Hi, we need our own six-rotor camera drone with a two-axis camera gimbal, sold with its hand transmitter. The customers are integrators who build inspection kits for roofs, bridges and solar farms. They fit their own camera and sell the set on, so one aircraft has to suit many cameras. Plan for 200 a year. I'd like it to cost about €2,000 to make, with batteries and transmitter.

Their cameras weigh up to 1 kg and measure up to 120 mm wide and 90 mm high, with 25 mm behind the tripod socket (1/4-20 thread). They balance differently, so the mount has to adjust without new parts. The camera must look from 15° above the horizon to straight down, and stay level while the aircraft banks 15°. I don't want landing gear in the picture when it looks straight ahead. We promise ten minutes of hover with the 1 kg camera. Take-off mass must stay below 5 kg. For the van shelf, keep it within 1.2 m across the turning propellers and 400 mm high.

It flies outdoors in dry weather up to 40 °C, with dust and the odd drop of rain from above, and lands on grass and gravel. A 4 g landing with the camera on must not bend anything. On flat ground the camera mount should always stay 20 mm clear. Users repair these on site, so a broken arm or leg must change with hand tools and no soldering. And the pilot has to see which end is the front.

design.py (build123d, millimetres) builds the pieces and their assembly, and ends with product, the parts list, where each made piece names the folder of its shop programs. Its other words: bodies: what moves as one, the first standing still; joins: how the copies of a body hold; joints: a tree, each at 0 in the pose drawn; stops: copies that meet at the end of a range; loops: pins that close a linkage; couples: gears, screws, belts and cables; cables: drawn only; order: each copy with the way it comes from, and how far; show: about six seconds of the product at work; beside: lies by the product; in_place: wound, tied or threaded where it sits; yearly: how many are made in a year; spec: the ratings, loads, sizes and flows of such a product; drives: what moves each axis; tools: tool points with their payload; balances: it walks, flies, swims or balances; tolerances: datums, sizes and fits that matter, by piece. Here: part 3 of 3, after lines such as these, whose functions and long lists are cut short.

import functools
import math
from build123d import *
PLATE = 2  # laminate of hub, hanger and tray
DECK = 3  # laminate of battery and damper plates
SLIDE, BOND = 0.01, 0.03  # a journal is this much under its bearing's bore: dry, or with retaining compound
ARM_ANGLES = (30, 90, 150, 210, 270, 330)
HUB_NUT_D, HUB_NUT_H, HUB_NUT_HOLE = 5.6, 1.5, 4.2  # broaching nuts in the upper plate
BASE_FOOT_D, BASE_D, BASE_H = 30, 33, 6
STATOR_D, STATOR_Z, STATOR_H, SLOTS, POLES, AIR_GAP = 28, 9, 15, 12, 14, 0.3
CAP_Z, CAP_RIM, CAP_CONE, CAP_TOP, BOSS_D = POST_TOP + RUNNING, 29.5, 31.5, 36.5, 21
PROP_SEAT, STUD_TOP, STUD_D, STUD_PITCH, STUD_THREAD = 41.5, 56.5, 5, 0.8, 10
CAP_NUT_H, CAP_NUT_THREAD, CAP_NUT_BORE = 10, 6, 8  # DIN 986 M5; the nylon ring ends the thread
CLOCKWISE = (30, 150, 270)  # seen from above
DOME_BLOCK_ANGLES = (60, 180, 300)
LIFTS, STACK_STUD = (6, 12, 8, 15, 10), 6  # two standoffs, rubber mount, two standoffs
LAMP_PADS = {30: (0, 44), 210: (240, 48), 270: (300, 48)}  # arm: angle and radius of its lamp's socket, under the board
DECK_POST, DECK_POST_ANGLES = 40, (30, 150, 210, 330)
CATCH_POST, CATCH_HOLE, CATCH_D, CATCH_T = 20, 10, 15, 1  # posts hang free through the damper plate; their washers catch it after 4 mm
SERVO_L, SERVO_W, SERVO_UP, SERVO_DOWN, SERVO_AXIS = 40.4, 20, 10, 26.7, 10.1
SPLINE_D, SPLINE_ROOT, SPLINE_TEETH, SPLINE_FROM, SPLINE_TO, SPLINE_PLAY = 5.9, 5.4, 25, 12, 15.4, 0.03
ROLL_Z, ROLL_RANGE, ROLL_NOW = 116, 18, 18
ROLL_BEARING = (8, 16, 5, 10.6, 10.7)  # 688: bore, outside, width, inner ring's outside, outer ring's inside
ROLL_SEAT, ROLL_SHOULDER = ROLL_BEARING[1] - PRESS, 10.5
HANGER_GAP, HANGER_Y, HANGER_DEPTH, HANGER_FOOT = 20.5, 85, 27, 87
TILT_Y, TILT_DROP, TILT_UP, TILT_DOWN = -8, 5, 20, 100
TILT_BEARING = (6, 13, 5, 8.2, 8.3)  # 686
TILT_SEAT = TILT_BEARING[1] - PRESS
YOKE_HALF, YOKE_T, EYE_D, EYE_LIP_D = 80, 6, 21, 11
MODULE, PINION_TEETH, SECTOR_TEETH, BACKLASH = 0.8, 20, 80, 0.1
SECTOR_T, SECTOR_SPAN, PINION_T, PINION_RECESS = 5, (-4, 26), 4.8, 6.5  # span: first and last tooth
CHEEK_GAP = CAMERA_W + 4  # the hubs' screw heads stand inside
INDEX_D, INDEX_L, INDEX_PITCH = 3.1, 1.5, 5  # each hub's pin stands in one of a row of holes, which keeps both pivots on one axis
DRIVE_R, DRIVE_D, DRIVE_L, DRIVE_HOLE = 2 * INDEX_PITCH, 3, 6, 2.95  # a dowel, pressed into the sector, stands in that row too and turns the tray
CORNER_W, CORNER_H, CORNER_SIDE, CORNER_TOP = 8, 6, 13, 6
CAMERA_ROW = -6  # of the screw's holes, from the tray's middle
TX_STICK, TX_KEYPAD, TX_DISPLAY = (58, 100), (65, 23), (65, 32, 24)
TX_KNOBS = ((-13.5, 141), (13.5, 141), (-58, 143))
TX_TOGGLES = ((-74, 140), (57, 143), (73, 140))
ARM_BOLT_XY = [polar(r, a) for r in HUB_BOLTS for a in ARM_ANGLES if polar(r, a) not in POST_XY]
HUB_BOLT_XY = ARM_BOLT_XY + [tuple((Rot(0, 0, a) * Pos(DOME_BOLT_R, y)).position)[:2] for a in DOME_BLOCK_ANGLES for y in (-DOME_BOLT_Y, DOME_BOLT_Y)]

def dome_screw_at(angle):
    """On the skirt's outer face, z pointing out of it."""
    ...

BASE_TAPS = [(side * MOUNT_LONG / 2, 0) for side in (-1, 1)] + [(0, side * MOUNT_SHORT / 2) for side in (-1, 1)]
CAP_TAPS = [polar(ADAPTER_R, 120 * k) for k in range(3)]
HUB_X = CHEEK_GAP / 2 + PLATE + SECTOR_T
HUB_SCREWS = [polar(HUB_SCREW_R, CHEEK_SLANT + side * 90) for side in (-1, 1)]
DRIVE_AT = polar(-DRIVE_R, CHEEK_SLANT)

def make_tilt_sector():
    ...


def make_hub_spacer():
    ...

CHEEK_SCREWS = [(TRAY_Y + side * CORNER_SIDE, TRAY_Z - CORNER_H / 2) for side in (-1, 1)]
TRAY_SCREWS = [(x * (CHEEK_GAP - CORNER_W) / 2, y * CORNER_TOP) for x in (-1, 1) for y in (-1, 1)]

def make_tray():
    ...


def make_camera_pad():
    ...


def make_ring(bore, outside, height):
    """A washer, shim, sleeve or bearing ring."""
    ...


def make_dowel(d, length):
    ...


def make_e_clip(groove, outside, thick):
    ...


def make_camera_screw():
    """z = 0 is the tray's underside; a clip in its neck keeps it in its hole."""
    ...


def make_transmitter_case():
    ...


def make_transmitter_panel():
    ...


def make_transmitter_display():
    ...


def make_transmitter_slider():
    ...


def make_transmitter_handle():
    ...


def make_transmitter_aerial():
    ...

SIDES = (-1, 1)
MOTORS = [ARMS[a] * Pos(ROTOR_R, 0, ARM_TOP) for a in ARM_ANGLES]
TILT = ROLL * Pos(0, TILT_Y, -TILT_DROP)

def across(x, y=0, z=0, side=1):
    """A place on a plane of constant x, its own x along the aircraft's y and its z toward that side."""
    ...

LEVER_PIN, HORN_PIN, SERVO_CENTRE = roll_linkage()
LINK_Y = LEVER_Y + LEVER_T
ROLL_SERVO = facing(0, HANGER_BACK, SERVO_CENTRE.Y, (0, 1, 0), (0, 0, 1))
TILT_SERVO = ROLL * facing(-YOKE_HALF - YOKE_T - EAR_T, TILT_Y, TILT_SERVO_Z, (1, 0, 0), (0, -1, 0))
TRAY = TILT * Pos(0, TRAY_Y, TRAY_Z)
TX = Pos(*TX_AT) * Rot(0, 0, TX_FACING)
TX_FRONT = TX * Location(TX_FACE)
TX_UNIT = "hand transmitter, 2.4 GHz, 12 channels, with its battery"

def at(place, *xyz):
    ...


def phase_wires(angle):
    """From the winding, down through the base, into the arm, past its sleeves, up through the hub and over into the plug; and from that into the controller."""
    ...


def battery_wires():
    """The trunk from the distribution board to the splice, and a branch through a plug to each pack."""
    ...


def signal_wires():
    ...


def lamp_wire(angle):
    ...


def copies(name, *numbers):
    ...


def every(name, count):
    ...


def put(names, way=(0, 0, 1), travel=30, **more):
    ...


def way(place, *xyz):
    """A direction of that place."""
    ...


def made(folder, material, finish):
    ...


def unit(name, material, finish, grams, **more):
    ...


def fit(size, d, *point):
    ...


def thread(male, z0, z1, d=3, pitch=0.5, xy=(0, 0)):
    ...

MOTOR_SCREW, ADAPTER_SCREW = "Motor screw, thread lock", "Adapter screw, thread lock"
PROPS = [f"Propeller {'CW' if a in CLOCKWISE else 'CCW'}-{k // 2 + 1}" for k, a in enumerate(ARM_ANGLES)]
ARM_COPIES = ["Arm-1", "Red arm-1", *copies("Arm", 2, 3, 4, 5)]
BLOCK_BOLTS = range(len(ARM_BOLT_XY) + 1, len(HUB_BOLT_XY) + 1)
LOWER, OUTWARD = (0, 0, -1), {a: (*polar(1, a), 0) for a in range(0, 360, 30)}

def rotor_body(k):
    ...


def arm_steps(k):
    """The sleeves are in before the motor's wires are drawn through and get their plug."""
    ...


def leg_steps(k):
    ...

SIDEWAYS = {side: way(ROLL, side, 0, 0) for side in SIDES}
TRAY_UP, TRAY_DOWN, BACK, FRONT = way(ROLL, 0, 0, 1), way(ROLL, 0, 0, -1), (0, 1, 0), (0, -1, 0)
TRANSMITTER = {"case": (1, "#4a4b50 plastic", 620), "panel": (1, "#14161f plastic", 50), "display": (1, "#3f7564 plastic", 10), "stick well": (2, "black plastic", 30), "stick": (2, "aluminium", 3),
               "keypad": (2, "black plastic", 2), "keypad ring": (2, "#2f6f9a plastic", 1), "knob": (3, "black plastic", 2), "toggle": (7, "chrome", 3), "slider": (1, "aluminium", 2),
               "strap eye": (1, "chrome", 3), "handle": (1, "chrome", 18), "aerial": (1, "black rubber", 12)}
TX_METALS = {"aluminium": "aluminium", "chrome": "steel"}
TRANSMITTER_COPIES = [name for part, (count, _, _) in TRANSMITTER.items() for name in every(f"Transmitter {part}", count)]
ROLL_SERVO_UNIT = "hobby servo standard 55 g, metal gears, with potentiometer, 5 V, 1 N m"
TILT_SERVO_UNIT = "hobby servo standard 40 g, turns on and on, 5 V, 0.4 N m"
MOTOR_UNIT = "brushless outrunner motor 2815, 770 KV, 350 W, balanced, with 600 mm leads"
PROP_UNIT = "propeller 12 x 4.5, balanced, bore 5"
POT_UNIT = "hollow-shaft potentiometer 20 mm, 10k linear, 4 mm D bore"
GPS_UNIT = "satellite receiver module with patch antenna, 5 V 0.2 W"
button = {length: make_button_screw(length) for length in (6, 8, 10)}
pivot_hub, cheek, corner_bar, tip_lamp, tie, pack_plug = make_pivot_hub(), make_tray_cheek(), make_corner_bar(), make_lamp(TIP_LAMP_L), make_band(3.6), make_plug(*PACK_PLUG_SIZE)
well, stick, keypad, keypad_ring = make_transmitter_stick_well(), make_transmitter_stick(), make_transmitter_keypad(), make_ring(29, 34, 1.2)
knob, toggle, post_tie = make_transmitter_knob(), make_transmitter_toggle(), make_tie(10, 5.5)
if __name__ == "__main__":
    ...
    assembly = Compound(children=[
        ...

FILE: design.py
        TILT * across(-HUB_X) * make_tilt_sector(),  # Tilt sector-1
        TILT * across(SECTOR_T + INDEX_L - DRIVE_L - HUB_X, *DRIVE_AT) * make_dowel(DRIVE_D, DRIVE_L),  # Drive pin-1
        TILT * across(HUB_X - SECTOR_T) * make_hub_spacer(),  # Hub spacer-1
        *[TILT * across(x) * cheek for x in (-CHEEK_GAP / 2 - PLATE, CHEEK_GAP / 2)],  # Tray cheek
        *[TILT * across(side * CHEEK_GAP / 2, y, z, -side) * button[10] for side in SIDES for y, z in HUB_SCREWS],  # Hub screw, thread lock
        *[TRAY * Pos(side * (CHEEK_GAP - CORNER_W) / 2, 0, -CORNER_H / 2) * corner_bar for side in SIDES],  # Corner bar
        *[TILT * across(side * (CHEEK_GAP / 2 + PLATE), y, z, side) * button[8] for side in SIDES for y, z in CHEEK_SCREWS],  # Cheek screw, thread lock
        TRAY * make_tray(),  # Camera tray-1
        *[TRAY * Pos(x, y, DECK) * button[8] for x, y in TRAY_SCREWS],  # Tray screw, thread lock
        TRAY * Pos(0, 0, DECK) * make_camera_pad(),  # Camera pad-1
        TRAY * Pos(0, CAMERA_ROW) * make_camera_screw(),  # Camera screw-1
        TRAY * Pos(0, CAMERA_ROW, DECK) * make_e_clip(5, 11, 0.7),  # Camera screw clip-1

        TX * make_transmitter_case(),  # Transmitter case-1
        TX * make_transmitter_panel(),  # Transmitter panel-1
        TX_FRONT * Pos(0, TX_DISPLAY[2]) * make_transmitter_display(),  # Transmitter display-1
        *[TX_FRONT * Pos(side * TX_STICK[0], TX_STICK[1]) * well for side in SIDES],  # Transmitter stick well
        *[TX_FRONT * Pos(side * TX_STICK[0], TX_STICK[1], -2) * stick for side in SIDES],  # Transmitter stick
        *[TX_FRONT * Pos(side * TX_KEYPAD[0], TX_KEYPAD[1] + 3) * keypad for side in SIDES],  # Transmitter keypad
        *[TX_FRONT * Pos(side * TX_KEYPAD[0], TX_KEYPAD[1] + 3) * keypad_ring for side in SIDES],  # Transmitter keypad ring
        *[TX_FRONT * Pos(x, z, 2 * (abs(x) < 40)) * knob for x, z in TX_KNOBS],  # Transmitter knob
        *[TX_FRONT * Pos(x, z) * toggle for x, z in TX_TOGGLES],  # Transmitter toggle
        *[TX * Pos(side * 80, y, 150.5) * Rot(0, side * 10.7, 0) * toggle for side in SIDES for y in (18, 38)],  # Transmitter toggle
        TX_FRONT * Pos(0, 70) * make_transmitter_slider(),  # Transmitter slider-1
        TX_FRONT * Pos(0, 93, 2) * make_ring(5, 14, 4),  # Transmitter strap eye-1
        TX * Pos(0, 46, 155.8) * make_transmitter_handle(),  # Transmitter handle-1
        TX * Pos(0, 24, 167) * make_transmitter_aerial(),  # Transmitter aerial-1
    ])

LAMINATE, ALUMINIUM = "phenolic laminate", "aluminium 6061-T6"
BLACK_ANODISED = "#17181a anodised aluminium"

product = {
    "name": "Camera hexacopter drone with two-axis gimbal",
    "yearly": 200,
    "pieces": {
        "Lower hub plate": made("lower_hub_plate", LAMINATE, "black plastic"),
        "Upper hub plate": made("upper_hub_plate", LAMINATE, "black plastic"),
        "Arm": made("arm", ALUMINIUM, BLACK_ANODISED),
        "Red arm": made("arm", ALUMINIUM, "#b5281a anodised aluminium"),
        "Dome block": made("dome_block", "PA12", "white plastic"),
        "Leg": made("leg", "PA6-GF30", "#2b2c2e plastic"),
        "Leg saddle": made("leg_saddle", "aluminium 6063-T6", BLACK_ANODISED),
        "Distribution board": made("distribution_board", "FR4", "green"),
        "Speed controller": made("speed_controller", "FR4", "blue"),
        "Flight board": made("flight_board", "FR4", "blue"),
        "Navigation board": made("navigation_board", "FR4", "blue"),
        "Dome": made("dome", "PETG", "clear"),
        "Battery plate": made("battery_plate", LAMINATE, "black plastic"),
        "Damper plate": made("damper_plate", LAMINATE, "black plastic"),
        "Hanger side": made("hanger_side", LAMINATE, "black plastic"),
        "Cross block": made("cross_block", ALUMINIUM, BLACK_ANODISED),
        "Bearing block": made("bearing_block", ALUMINIUM, BLACK_ANODISED),
        "Post strip": made("post_strip", ALUMINIUM, "#80868a anodised aluminium"),
        "Servo arm": made("servo_arm", ALUMINIUM, BLACK_ANODISED),
        "Roll link": made("roll_link", "acetal (POM)", "black plastic"),
        "Roll shaft": made("roll_shaft", "stainless steel 303", "stainless steel"),
        "Roll sleeve": made("roll_sleeve", ALUMINIUM, "aluminium"),
        "Roll lever": made("roll_lever", ALUMINIUM, BLACK_ANODISED),
        "Yoke bar": made("yoke_bar", ALUMINIUM, BLACK_ANODISED),
        "Far yoke arm": made("far_yoke_arm", ALUMINIUM, BLACK_ANODISED),
        "Near yoke arm": made("near_yoke_arm", ALUMINIUM, BLACK_ANODISED),
        "Tilt pinion": made("tilt_pinion", "brass C360", "brass"),
        "Pivot hub": made("pivot_hub", "aluminium 7075-T6", "aluminium"),
        "Tilt sector": made("tilt_sector", "acetal (POM)", "black plastic"),
        "Hub spacer": made("hub_spacer", LAMINATE, "#5a4030 plastic"),
        "Tray cheek": made("tray_cheek", LAMINATE, "black plastic"),
        "Corner bar": made("corner_bar", ALUMINIUM, BLACK_ANODISED),
        "Camera tray": made("tray", LAMINATE, "#34353a plastic"),
        "Camera pad": made("camera_pad", "rubber EPDM", "#4a4b52 rubber"),

        **{name: {"bought": size, "finish": "blackened steel"} for size, names in {
            "ISO4762 M2.5x8": [ADAPTER_SCREW],
            "ISO4762 M3x6": [MOTOR_SCREW],
            "ISO4762 M3x10": ["Yoke screw, thread lock"],
            "ISO4762 M3x12": ["Bar screw, thread lock"],
            "ISO4762 M3x14": ["Stack screw, thread lock"],
            "ISO4762 M3x18": ["Hub bolt, thread lock"],
            "ISO4762 M3x22": ["Leg bolt", "Post bolt, thread lock"],
            "ISO4762 M3x30": ["Hanger bolt"]}.items() for name in names},
        **{name: {"bought": size, "finish": "stainless steel"} for size, names in {
            "ISO7380 M3x6": ["GPS screw, thread lock", "Lever screw, thread lock", "Pinion screw, thread lock", "Potentiometer screw, thread lock"],
            "ISO7380 M3x8": ["Strip screw, thread lock", "Ear screw, thread lock", "Cheek screw, thread lock", "Tray screw, thread lock", "Catch screw, thread lock"],
            "ISO7380 M3x10": ["Deck screw, thread lock", "Hanging screw, thread lock", "Hub screw, thread lock"],
            "TAPPING 2.9x9.5": ["Dome screw"],
            "ISO10511 M3": ["Leg nut", "Hanger nut"],
            "ISO2338 3x6": ["Drive pin", "Roll stop pin"],
            "ISO2338 4x14": ["Stop pin"],
            "ISO7089 M3": ["Hub washer", "Post washer", "Hanging washer", "Ear washer", "Nose washer"],
            "ISO7089 M5": ["Propeller washer"],
            "DIN6799 5": ["Camera screw clip"]}.items() for name in names},
        "Roll bearing outer": {"bought": "BEARING 688"}, "Roll bearing inner": {"bought": "BEARING 688"},
        "Gimbal bearing outer": {"bought": "BEARING 686"}, "Gimbal bearing inner": {"bought": "BEARING 686"},
        **dict.fromkeys(("Leg washer", "Lever washer"), unit("large washer ISO7093 M3, 9 x 0.8", "stainless steel", "stainless steel", 0.35)),
        "Link washer": unit("shim washer DIN 988 4 x 8 x 0.5", "stainless steel", "stainless steel", 0.15),
        "Catch washer": unit("penny washer 3.2 x 15 x 1", "stainless steel", "stainless steel", 1.3),
        "Hub nut": unit("broaching nut M3 for laminate, knurled shank, hole 4.2", "steel", "tin", 0.3, threads=[thread(False, -HUB_NUT_H, HUB_NUT_H)]),
        "Bolt sleeve": unit("screw insulating sleeve M3, 3.5 x 12, nylon", "PA6", "white plastic", 0.03),
        "Slot liner": unit("edge strip for 1 mm sheet, cut to length", "rubber EPDM", "black rubber", 0.05),
        "Motor base": unit(MOTOR_UNIT, "aluminium", BLACK_ANODISED, 16, threads=[thread(False, 0, BASE_H, xy=xy) for xy in BASE_TAPS]),
        "Wire sleeve": unit(MOTOR_UNIT, "silicone", "black rubber", 0.07),
        "Stator stack": unit(MOTOR_UNIT, "electrical steel", "#3c5a48 paint", 31),
        "Stator winding": unit(MOTOR_UNIT, "copper", "copper", 20),
        "Rotor cap": unit(MOTOR_UNIT, "aluminium", BLACK_ANODISED, 12, threads=[thread(False, CAP_Z, CAP_TOP, 2.5, 0.45, xy) for xy in CAP_TAPS]),
        "Rotor ring": unit(MOTOR_UNIT, "steel", "black paint", 18),
        "Rotor magnets": unit(MOTOR_UNIT, "neodymium", "nickel", 24),
        "Motor shaft": unit(MOTOR_UNIT, "stainless steel", "stainless steel", 4),
        "Propeller adapter": unit("bolt-on propeller adapter M5 for 35 mm motors, knurled face", "aluminium", BLACK_ANODISED, 5,
                                  threads=[thread(True, STUD_TOP - STUD_THREAD, STUD_TOP, STUD_D, STUD_PITCH)]),
        "Propeller CW": unit(f"{PROP_UNIT}, clockwise", "PA6-GF30", "#23272f plastic", 18),
        "Propeller CCW": unit(f"{PROP_UNIT}, anticlockwise", "PA6-GF30", "#23272f plastic", 18),
        "Propeller nut": unit("self-locking dome nut with nylon insert, DIN 986 M5", "stainless steel", "stainless steel", 1.8, threads=[thread(False, 0, CAP_NUT_THREAD, STUD_D, STUD_PITCH)]),
        "Stack spacer": unit("hexagon standoff M3 x 6, tapped through, aluminium", "aluminium", "aluminium", 0.3, threads=[thread(False, 0, LIFTS[0])]),
        "Nose spacer": unit("aluminium round spacer M3 x 20, plain, outside 6", "aluminium", "aluminium", 1.1),
        "Lower standoff": unit("hexagon standoff M3 x 12, female-female, aluminium", "aluminium", "aluminium", 0.6, threads=[thread(False, 0, LIFTS[1])]),
        "Middle standoff": unit("hexagon standoff M3 x 15, female-female, aluminium", "aluminium", "aluminium", 0.8, threads=[thread(False, 0, LIFTS[3])]),
        "Upper standoff": unit("male-female hexagon standoff M3 x 10 + 6, aluminium", "aluminium", "aluminium", 0.7,
                               threads=[thread(False, LIFTS[4] - STACK_STUD, LIFTS[4]), thread(True, 0, -STACK_STUD)]),
        "Deck post": unit("hexagon standoff M3 x 40, female-female, aluminium", "aluminium", "aluminium", 2.1, threads=[thread(False, 0, DECK_POST)]),
        "Catch post": unit("hexagon standoff M3 x 20, female-female, aluminium", "aluminium", "aluminium", 1.1, threads=[thread(False, 0, CATCH_POST)]),
        "Rubber mount": unit("rubber buffer mount 8 x 8 M3, two studs 6 mm", "rubber", "black rubber", 1.3, threads=[thread(True, 0, -STACK_STUD), thread(True, LIFTS[2], LIFTS[2] + STACK_STUD)]),
        "Isolator": unit("neoprene ball isolator 15 x 13 for 7 mm holes, 10 N", "rubber CR", "black rubber", 2.6),
        "Power pin": unit("solder pin 2 mm with collar, tinned copper, 30 A", "copper", "tin", 0.4),
        "Bus header": unit("pin header 1 x 3, pitch 2.54", "PBT", "black plastic", 0.15),
        "Thermal pad": unit("thermal gap pad 22 x 8 x 3, soft, insulating, 3 W/mK", "silicone", "#8a8f96 rubber", 1.3),
        "Motor plug": unit("keyed three-pole plug MR30 in its socket, 15 A, 30 A for seconds", "PA6", "#d9b021 plastic", 3.2),
        "GPS module": unit(GPS_UNIT, "FR4", "#27407a plastic", 11),
        "GPS antenna": unit(GPS_UNIT, "ceramic", "#d8d2c4 plastic", 9),
        "Radio receiver": unit("radio receiver 2.4 GHz with telemetry, 5 V 0.4 W", "ABS", "black plastic", 12),
        "Aerial tip": unit("end cap for a wire aerial, 6 x 7", "PVC", "white plastic", 0.2),
        "Tip lamp": unit("LED strip 18 mm, 15 V 0.5 W, self-adhesive", "silicone", "#9cc8f0 plastic", 1),
        "Strip lamp": unit("LED strip 150 mm, 15 V 2 W, self-adhesive", "silicone", "#c89050 plastic", 4),
        "Tape band": unit("insulating tape 18 mm", "PVC", "#1f7fd0 plastic", 0.5, flexible=True),
        "Lamp tape": unit("cloth tape 19 mm, self-adhesive", "fabric", "#55575a fabric", 0.6, flexible=True),
        "Cable tie": unit("cable tie 3.6 x 140, nylon, 180 N", "PA6", "black plastic", 0.3, flexible=True),
        **dict.fromkeys(("Post tie", "Trunk tie", "Bar tie", "Lamp tie"), unit("cable tie 2.5 x 100, nylon, 80 N", "PA6", "black plastic", 0.15, flexible=True)),
        "Battery pack": unit("lithium polymer battery pack 4S, 14.8 V, 5 Ah, 25 C, with balance lead", "lithium polymer", "#8fd070 plastic", 500),
        "Battery strap": unit("hook-and-loop strap 20 x 300", "fabric", "black fabric", 4, flexible=True),
        "Lead splice": unit("Y splice, 8 AWG to 2 x 10 AWG, each pole in its own heat-shrink sleeve", "polyolefin", "#5a2018 plastic", 6),
        "Pack plug": unit("keyed two-pole plug XT90 in its socket, 90 A, 120 A for seconds", "PA6", "#a5402c plastic", 12),
        "Lead plug": unit("keyed three-pole servo plug in its socket, 3 A, in heat-shrink sleeve", "PA6", "#1fa596 plastic", 1),
        "Shutter plug": unit("camera release plug, moulded on its lead", "PVC", "black plastic", 4),
        "Roll servo case": unit(ROLL_SERVO_UNIT, "PA6-GF30", "black plastic", 53.8),
        "Roll servo output": unit(ROLL_SERVO_UNIT, "brass", "brass", 1.2, threads=[thread(False, SPLINE_TO - 6.5, SPLINE_TO)]),
        "Tilt servo case": unit(TILT_SERVO_UNIT, "PA6-GF30", "black plastic", 38.8),
        "Tilt servo output": unit(TILT_SERVO_UNIT, "brass", "brass", 1.2, threads=[thread(False, SPLINE_TO - 6.5, SPLINE_TO)]),
        "Potentiometer body": unit(POT_UNIT, "stainless steel", "stainless steel", 4),
        "Potentiometer rotor": unit(POT_UNIT, "acetal (POM)", "white plastic", 0.5),
        "Link pin, thread lock": unit("shoulder screw 4 x 4, M3", "stainless steel", "stainless steel", 1.4, threads=[thread(True, 0, -4)]),
        "Camera screw": unit("captive camera thumb screw 1/4-20 UNC", "aluminium", BLACK_ANODISED, 3),
        **{f"Transmitter {part}": unit(TX_UNIT, TX_METALS.get(finish, "ABS"), finish, grams) for part, (_, finish, grams) in TRANSMITTER.items()},
    },
    "bodies": {
        "frame": ["Lower hub plate-1"],
        **{f"rotor {k}": rotor_body(k) for k in range(1, 7)},
        "yoke": ["Yoke bar-1", "Roll shaft-1", "Roll stop pin-1", "Roll sleeve-1", "Roll lever-1", "Far yoke arm-1", "Stop pin-1", "Near yoke arm-1", "Tilt servo case-1", "Potentiometer body-1", "Potentiometer screw, thread lock-1",
                 "Bar tie-1", "Lever washer-2", "Lever screw, thread lock-2", "Link washer-2", "Link pin, thread lock-2", *every("Bar screw, thread lock", 2), *every("Yoke screw, thread lock", 4),
                 *every("Roll bearing inner", 2), *every("Gimbal bearing outer", 2), *copies("Ear washer", 5, 6, 7, 8), *copies("Ear screw, thread lock", 5, 6, 7, 8)],
        "servo arm": ["Roll servo output-1", "Servo arm-1", "Lever washer-1", "Lever screw, thread lock-1", "Link washer-1", "Link pin, thread lock-1"],
        "link": ["Roll link-1"],
        "pinion": ["Tilt servo output-1", "Tilt pinion-1", "Pinion screw, thread lock-1"],
        "tray": ["Camera tray-1", "Camera pad-1", "Camera screw-1", "Camera screw clip-1", "Tilt sector-1", "Drive pin-1", "Hub spacer-1", "Potentiometer rotor-1", *every("Gimbal bearing inner", 2),
                 *every("Pivot hub", 2), *every("Tray cheek", 2), *every("Corner bar", 2), *every("Hub screw, thread lock", 4), *every("Cheek screw, thread lock", 4), *every("Tray screw, thread lock", 4)],
    },

    "joins": [
        *[[f"Slot liner-{k}", arm, "snap"] for k, arm in enumerate(ARM_COPIES, 1)],
        *[[nut, "Upper hub plate-1", "press"] for nut in every("Hub nut", len(HUB_BOLT_XY))],
        *[[f"Thermal pad-{k}", "Distribution board-1", "glue"] for k in range(1, 7)],  # by its own tacky face
        *[[pin, board, "solder"] for k in range(1, 7) for pin in (*copies("Power pin", 2 * k - 1, 2 * k), f"Bus header-{k}") for board in ("Distribution board-1", f"Speed controller-{k}")],
        *[[isolator, plate, "snap"] for isolator in every("Isolator", 8) for plate in ("Battery plate-1", "Damper plate-1")],
        # The straps close on their own hooks and loops
        *[[strap, other, "tie"] for strap in every("Battery strap", 2) for other in ("Battery plate-1", *every("Battery pack", 2))],
        *[[ring, "Bearing block-1", "press"] for ring in every("Roll bearing outer", 2)],
        ["Gimbal bearing outer-1", "Far yoke arm-1", "press"], ["Gimbal bearing outer-2", "Near yoke arm-1", "press"], ["Stop pin-1", "Far yoke arm-1", "press"], ["Roll stop pin-1", "Roll shaft-1", "press"],
        *[[f"Gimbal bearing inner-{k}", f"Pivot hub-{k}", "glue"] for k in (1, 2)],  # by retaining compound
        ["Potentiometer rotor-1", "Pivot hub-2", "press"], ["Drive pin-1", "Tilt sector-1", "press"],
        ["Radio receiver-1", "Lower hub plate-1", "glue"],  # by foam tape, which isn't drawn
        ["Strip lamp-1", "Arm-1", "glue"], ["Tip lamp-1", "Arm-3", "glue"], ["Tip lamp-2", "Arm-4", "glue"], ["Camera pad-1", "Camera tray-1", "glue"],
        ["Tape band-1", "Arm-4", "tie"], ["Cable tie-1", "Red arm-1", "tie"], ["Cable tie-2", "Arm-3", "tie"], ["Lamp tie-1", "Arm-1", "tie"], ["Lamp tape-1", "Arm-1", "glue"],
        ["Post tie-1", "Deck post-3", "tie"], ["Post tie-2", "Deck post-4", "tie"], ["Trunk tie-1", "Battery plate-1", "tie"], ["Bar tie-1", "Yoke bar-1", "tie"],
    ],
    "joints": [
        *[{"name": f"rotor {k}", "type": "hinge", "on": "frame", "moves": f"rotor {k}", "at": at(motor, 0, 0, STATOR_Z), "axis": [0, 0, -1 if a in CLOCKWISE else 1]}
          for k, (motor, a) in enumerate(zip(MOTORS, ARM_ANGLES), 1)],
        {"name": "roll", "type": "hinge", "on": "frame", "moves": "yoke", "at": [0, HANGER_Y, ROLL_Z], "axis": BACK, "range": [-ROLL_RANGE - ROLL_NOW, ROLL_RANGE - ROLL_NOW]},
        {"name": "servo arm", "type": "hinge", "on": "frame", "moves": "servo arm", "at": at(ROLL_SERVO, 0, 0, SERVO_UP), "axis": BACK},
        {"name": "link", "type": "hinge", "on": "servo arm", "moves": "link", "at": [HORN_PIN.X, LINK_Y + 2, HORN_PIN.Y], "axis": BACK},
        {"name": "tilt", "type": "hinge", "on": "yoke", "moves": "tray", "at": at(TILT, 0, 0, 0), "axis": SIDEWAYS[1], "range": [-TILT_UP, TILT_DOWN]},
        {"name": "pinion", "type": "hinge", "on": "yoke", "moves": "pinion", "at": at(TILT_SERVO, 0, 0, SERVO_UP), "axis": SIDEWAYS[1]},
    ],
    "stops": [*[{"joint": "tilt", "at": end, "between": ["Tilt sector-1", "Stop pin-1"]} for end in (-TILT_UP, TILT_DOWN)],
              *[{"joint": "roll", "at": end, "between": ["Roll stop pin-1", "Post strip-1"]} for end in (-ROLL_RANGE - ROLL_NOW, ROLL_RANGE - ROLL_NOW)]],
    "loops": [{"between": ["link", "yoke"], "at": [LEVER_PIN.X, LINK_Y + 2, LEVER_PIN.Y], "axis": BACK}],
    "couples": [{"follows": "pinion", "drive": "tilt", "ratio": -SECTOR_TEETH / PINION_TEETH, "between": ["Tilt pinion-1", "Tilt sector-1"]}],
    "drives": [
        *[{"joint": f"rotor {k}", "by": [f"Stator stack-{k}", f"Rotor magnets-{k}"], "rated": 0.2, "peak": 0.35, "speed": 8000 * 6} for k in range(1, 7)],
        {"joint": "roll", "by": ["Roll servo case-1", "Roll servo output-1"], "rated": 0.55, "peak": 1.5, "speed": 200},
        # The tilt servo turns on and on; the flight board closes its loop on the potentiometer, and keeps both axes inside their ranges, 2 degrees off the stops
        {"joint": "tilt", "by": ["Tilt servo case-1", "Tilt servo output-1"], "rated": 0.52, "peak": 1.5, "speed": 79},
    ],
    "tools": [{"on": "Camera tray-1", "at": at(TRAY, 0, CAMERA_ROW, DECK), "payload_kg": 1}],
    "balances": True,  # it flies
    "beside": TRANSMITTER_COPIES,  # the transmitter stands on the ground next to the aircraft
    "tolerances": {
        "Bearing block": {"features": [fit("JS6", ROLL_SEAT, 0, 0, side * (HANGER_DEPTH - ROLL_BEARING[2]) / 2) for side in SIDES]},
        **{name: {"features": [fit("JS6", TILT_SEAT, TILT_Y, -TILT_DROP, YOKE_T / 2)]} for name in ("Far yoke arm", "Near yoke arm")},
        "Roll shaft": {"features": [fit("js6", ROLL_BEARING[0] - SLIDE, 0, 0, HANGER_DEPTH / 2)]},
        "Pivot hub": {"features": [fit("js6", TILT_BEARING[0] - BOND, 0, 0, YOKE_HALF - HUB_X + TILT_BEARING[2] / 2)]},
    },
    # Supply
    # 14.8 V, about 62 A in hover and 170 A for seconds with all six motors at their peak: two packs in parallel, 85 A each through its plug and 10 AWG, then 8 AWG to the distribution board.
    #   It feeds six speed controllers (30 A each) through their pins, the three lamps through a 0.5 A fuse, and the flight board (1.9 A at most) through a 4 A fuse.
    #   The pack plugs are the only switch. The motors have no fuse or cut-off, which would drop the aircraft. The packs have no fuses yet; each needs its own slow one before release. The flight board reads the packs' voltage and sounds its buzzer.
    # 5 V, 3 A: converter on the flight board, for the radio receiver, the navigation board and the satellite receiver; they take 0.4 A.
    # 5 V, 4 A: a second converter there, behind its own 2 A fuse, for the two servos alone, which take 3.5 A when both are blocked.
    # 3.3 V, 0.3 A: regulators on the flight and navigation boards, for processors, sensors and the potentiometer.
    # Each motor: three phase wires inside its arm (16 AWG, ETFE; 12 A in hover, 28 A for seconds), past the bolts' sleeves, to a keyed plug over its speed controller.
    #   The controller reads the back EMF, and limits the current by its shunt. It listens on a two-wire bus, at the address that a resistor on the distribution board gives its place.
    # Roll servo, tilt servo, potentiometer, camera release, radio receiver: a three-core lead each, to a keyed socket on the flight board. No plug fits a socket of another supply.
    # Stop: a stick command takes the drive off all six motors. If the radio link is lost, the aircraft descends and stops them on the ground.
    "cables": [*[wire for a in ARM_ANGLES for wire in phase_wires(a)], *battery_wires(), *signal_wires(), *[lamp_wire(a) for a in LAMP_PADS]],
    "order": [
        *[step for k in range(1, 7) for step in arm_steps(k)],
        *[step for k in range(1, 6) for step in leg_steps(k)],
        # On the bench, the battery lead is soldered to the distribution board and a plug's wires to each controller, before the boards meet
        {"group": "power", "steps": [{"put": ["Distribution board-1"]}, put(every("Power pin", 12) + every("Bus header", 6) + every("Thermal pad", 6), travel=10), put(every("Speed controller", 6), travel=20)]},
        {"group": "sector", "steps": [{"put": ["Tilt sector-1"]}, put("Drive pin-1", SIDEWAYS[1], 10)]},
        {"group": "tray", "steps": [
            {"put": ["Camera tray-1"]}, put("Camera screw-1", TRAY_DOWN, 15), put("Camera screw clip-1", SIDEWAYS[-1], 14), put("Camera pad-1", TRAY_UP, 15), put(every("Corner bar", 2), TRAY_DOWN, 10),
            put(every("Tray screw, thread lock", 4), TRAY_UP, 15),
            *[step for n, side, disc in ((1, -1, "@sector"), (2, 1, "Hub spacer-1")) for step in (
                put(f"Tray cheek-{n}", SIDEWAYS[side], 10), put(copies("Cheek screw, thread lock", 2 * n - 1, 2 * n), SIDEWAYS[side], 15), put(disc, SIDEWAYS[side], 10), put(f"Pivot hub-{n}", SIDEWAYS[side], 10),
                put(copies("Hub screw, thread lock", 2 * n - 1, 2 * n), SIDEWAYS[-side], 15))]]},
        {"group": "far arm", "steps": [{"put": ["Far yoke arm-1"]}, put(["Gimbal bearing outer-1", "Gimbal bearing inner-1"], SIDEWAYS[1], 10), put("Stop pin-1", SIDEWAYS[1], 15)]},
        {"group": "near arm", "steps": [{"put": ["Near yoke arm-1"]}, put(["Gimbal bearing outer-2", "Gimbal bearing inner-2"], SIDEWAYS[-1], 10)]},
        {"group": "tilt servo", "steps": [{"put": ["Tilt servo case-1", "Tilt servo output-1"]}, put("Tilt pinion-1", SIDEWAYS[1], 10), put("Pinion screw, thread lock-1", SIDEWAYS[1], 12)]},
        {"group": "bar", "steps": [{"put": ["Yoke bar-1"]}, put("Roll shaft-1", BACK, 10), put("Roll stop pin-1", BACK, 10), put(every("Bar screw, thread lock", 2), FRONT, 25)]},
        {"group": "yoke", "steps": [
            {"put": ["@tray"]}, put("@far arm", SIDEWAYS[-1], 20), put("@bar", BACK, 30), put(copies("Yoke screw, thread lock", 1, 2), SIDEWAYS[-1], 20), put("@near arm", SIDEWAYS[1], 20),
            put(copies("Yoke screw, thread lock", 3, 4), SIDEWAYS[1], 20), put("@tilt servo", SIDEWAYS[-1], 25), put(copies("Ear washer", 5, 6, 7, 8), SIDEWAYS[-1], 35), put(copies("Ear screw, thread lock", 5, 6, 7, 8), SIDEWAYS[-1], 40),
            put(["Potentiometer body-1", "Potentiometer rotor-1"], SIDEWAYS[1], 12), put("Potentiometer screw, thread lock-1", SIDEWAYS[1], 15)]},
        {"group": "roll bearings", "steps": [{"put": ["Bearing block-1"]}, put(["Roll bearing outer-1", "Roll bearing inner-1"], FRONT, 10), put(["Roll bearing outer-2", "Roll bearing inner-2"], BACK, 10)]},
        {"group": "gimbal", "steps": [
            {"put": ["Hanger side-1"]}, put("@roll bearings", (1, 0, 0)), put(every("Cross block", 5) + ["Nose spacer-1"], (1, 0, 0)), put("Nose washer-1", (1, 0, 0), 10), put("Hanger side-2", (1, 0, 0), 10),
            put(every("Hanger bolt", 8), (1, 0, 0), 35), put(every("Hanger nut", 8), (-1, 0, 0), 10), put("Post strip-1", FRONT, 10), put(every("Strip screw, thread lock", 6), FRONT, 12),
            put(["Roll servo case-1", "Roll servo output-1"], BACK, 35), put(every("Ear washer", 4), BACK, 20), put(every("Ear screw, thread lock", 4), BACK, 25),
            put("Damper plate-1", travel=10), put(every("Hanging washer", 4), travel=10), put(every("Hanging screw, thread lock", 4), travel=15),
            put("@yoke", FRONT, 60), put("Roll sleeve-1", BACK, 25), put(["Roll lever-1", "Servo arm-1"], BACK, 12), put(every("Lever washer", 2), BACK, 10), put(every("Lever screw, thread lock", 2), BACK, 12),
            put(every("Link washer", 2), BACK, 10), put("Roll link-1", BACK, 10), put(every("Link pin, thread lock", 2), BACK, 15)]},
        {"group": "upper plate", "steps": [
            {"put": ["Upper hub plate-1"]}, put(every("Hub nut", len(HUB_BOLT_XY)), travel=10), put(every("Stack screw, thread lock", 4), LOWER), put(every("Stack spacer", 4), travel=20)]},
        {"group": "deck", "steps": [{"put": ["Battery plate-1"]}, put(every("Catch post", 4), LOWER, 15), put(every("Catch screw, thread lock", 4), travel=15), put(every("Isolator", 8), LOWER, 15)]},
        # The plates are screwed to the dome blocks first; each arm slides in between them, and comes out again without any board being lifted
        {"put": ["Lower hub plate-1"]}, put(every("Dome block", 3), travel=20), put("@upper plate", travel=20),
        put(copies("Hub washer", *BLOCK_BOLTS), LOWER, 10), put(copies("Hub bolt, thread lock", *BLOCK_BOLTS), LOWER),
        *[put(f"@arm {k}", OUTWARD[a], 60) for k, a in enumerate(ARM_ANGLES, 1)],
        put(every("Hub washer", len(ARM_BOLT_XY)), LOWER, 10), put(every("Hub bolt, thread lock", len(ARM_BOLT_XY)), LOWER),
        put(every("Post washer", 4), travel=10), put(every("Post bolt, thread lock", 4)), put(every("Deck post", 4), LOWER, 15),
        *[put(f"@leg {k}", LOWER, 20) for k in range(1, 6)],
        put(every("Leg washer", 10), travel=10), put(every("Leg bolt", 10)),
        put(["Strip lamp-1", *every("Tip lamp", 2), "Radio receiver-1", *every("Aerial tip", 2)], LOWER, 20),
        {"put": ["Tape band-1", "Lamp tape-1"], "in_place": "wound"}, {"put": [*every("Cable tie", 2), "Lamp tie-1"], "in_place": "tied"},
        # The standoffs and the mounts' studs get thread lock too
        put("@power"), put(every("Motor plug", 6), travel=20), put(every("Lower standoff", 4), travel=20), put(every("Rubber mount", 4), travel=20),
        put("Flight board-1", travel=20), put(every("Middle standoff", 4), travel=20), put("Navigation board-1", travel=20), put(every("Upper standoff", 4), travel=20),
        put(["GPS module-1", "GPS antenna-1"], travel=20), put(every("GPS screw, thread lock", 4), travel=15),
        put("@deck", LOWER, 15), put(every("Deck screw, thread lock", 4), LOWER, 15), put("@gimbal", LOWER, 15),
        put(every("Catch washer", 4), LOWER, 10), put(copies("Catch screw, thread lock", 5, 6, 7, 8), LOWER, 12),
        put(["Shutter plug-1", *every("Lead plug", 2)], (1, 0, 0), 40), {"put": ["Trunk tie-1", "Bar tie-1", *every("Post tie", 2)], "in_place": "tied"},
        put("Dome-1", travel=110), *[put(f"Dome screw-{k}", way(dome_screw_at(a), 0, 0, 1), 15) for k, a in enumerate(DOME_BLOCK_ANGLES, 1)],
        put(PROPS, travel=25), put(every("Propeller washer", 6), travel=15), put(every("Propeller nut", 6), travel=15),
        put("Battery pack-1", FRONT, 260), put("Battery pack-2", FRONT, 260), {"put": every("Battery strap", 2), "in_place": "threaded"},
        put([*every("Pack plug", 2), "Lead splice-1"], BACK, 60),
        put(TRANSMITTER_COPIES, travel=40),
    ],
    "show": [
        {"move": {**{f"rotor {k}": 360 for k in range(1, 7)}, "roll": -ROLL_NOW}, "seconds": 1.2},
        {"move": {**{f"rotor {k}": 1440 for k in range(1, 7)}, "tilt": 90}, "seconds": 1.5, "steady": True},
        {"move": {**{f"rotor {k}": 2520 for k in range(1, 7)}, "roll": -ROLL_RANGE - ROLL_NOW, "tilt": 40}, "seconds": 1.5, "steady": True},
        {"move": {**{f"rotor {k}": 3600 for k in range(1, 7)}, "roll": -ROLL_NOW, "tilt": -TILT_UP}, "seconds": 1.5, "steady": True},
        {"move": {**{f"rotor {k}": 3960 for k in range(1, 7)}, "roll": 0, "tilt": 0}, "seconds": 0.8},
    ],
    # The mass is an estimate, with packs and gimbal and without camera or transmitter; power, time and rpm are estimates for hovering with the camera
    "spec": {"grams": 3600, "volts": 14.8, "watts": 913, "run_hours": 0.138, "use": "outdoor", "rpm": 5900},
}
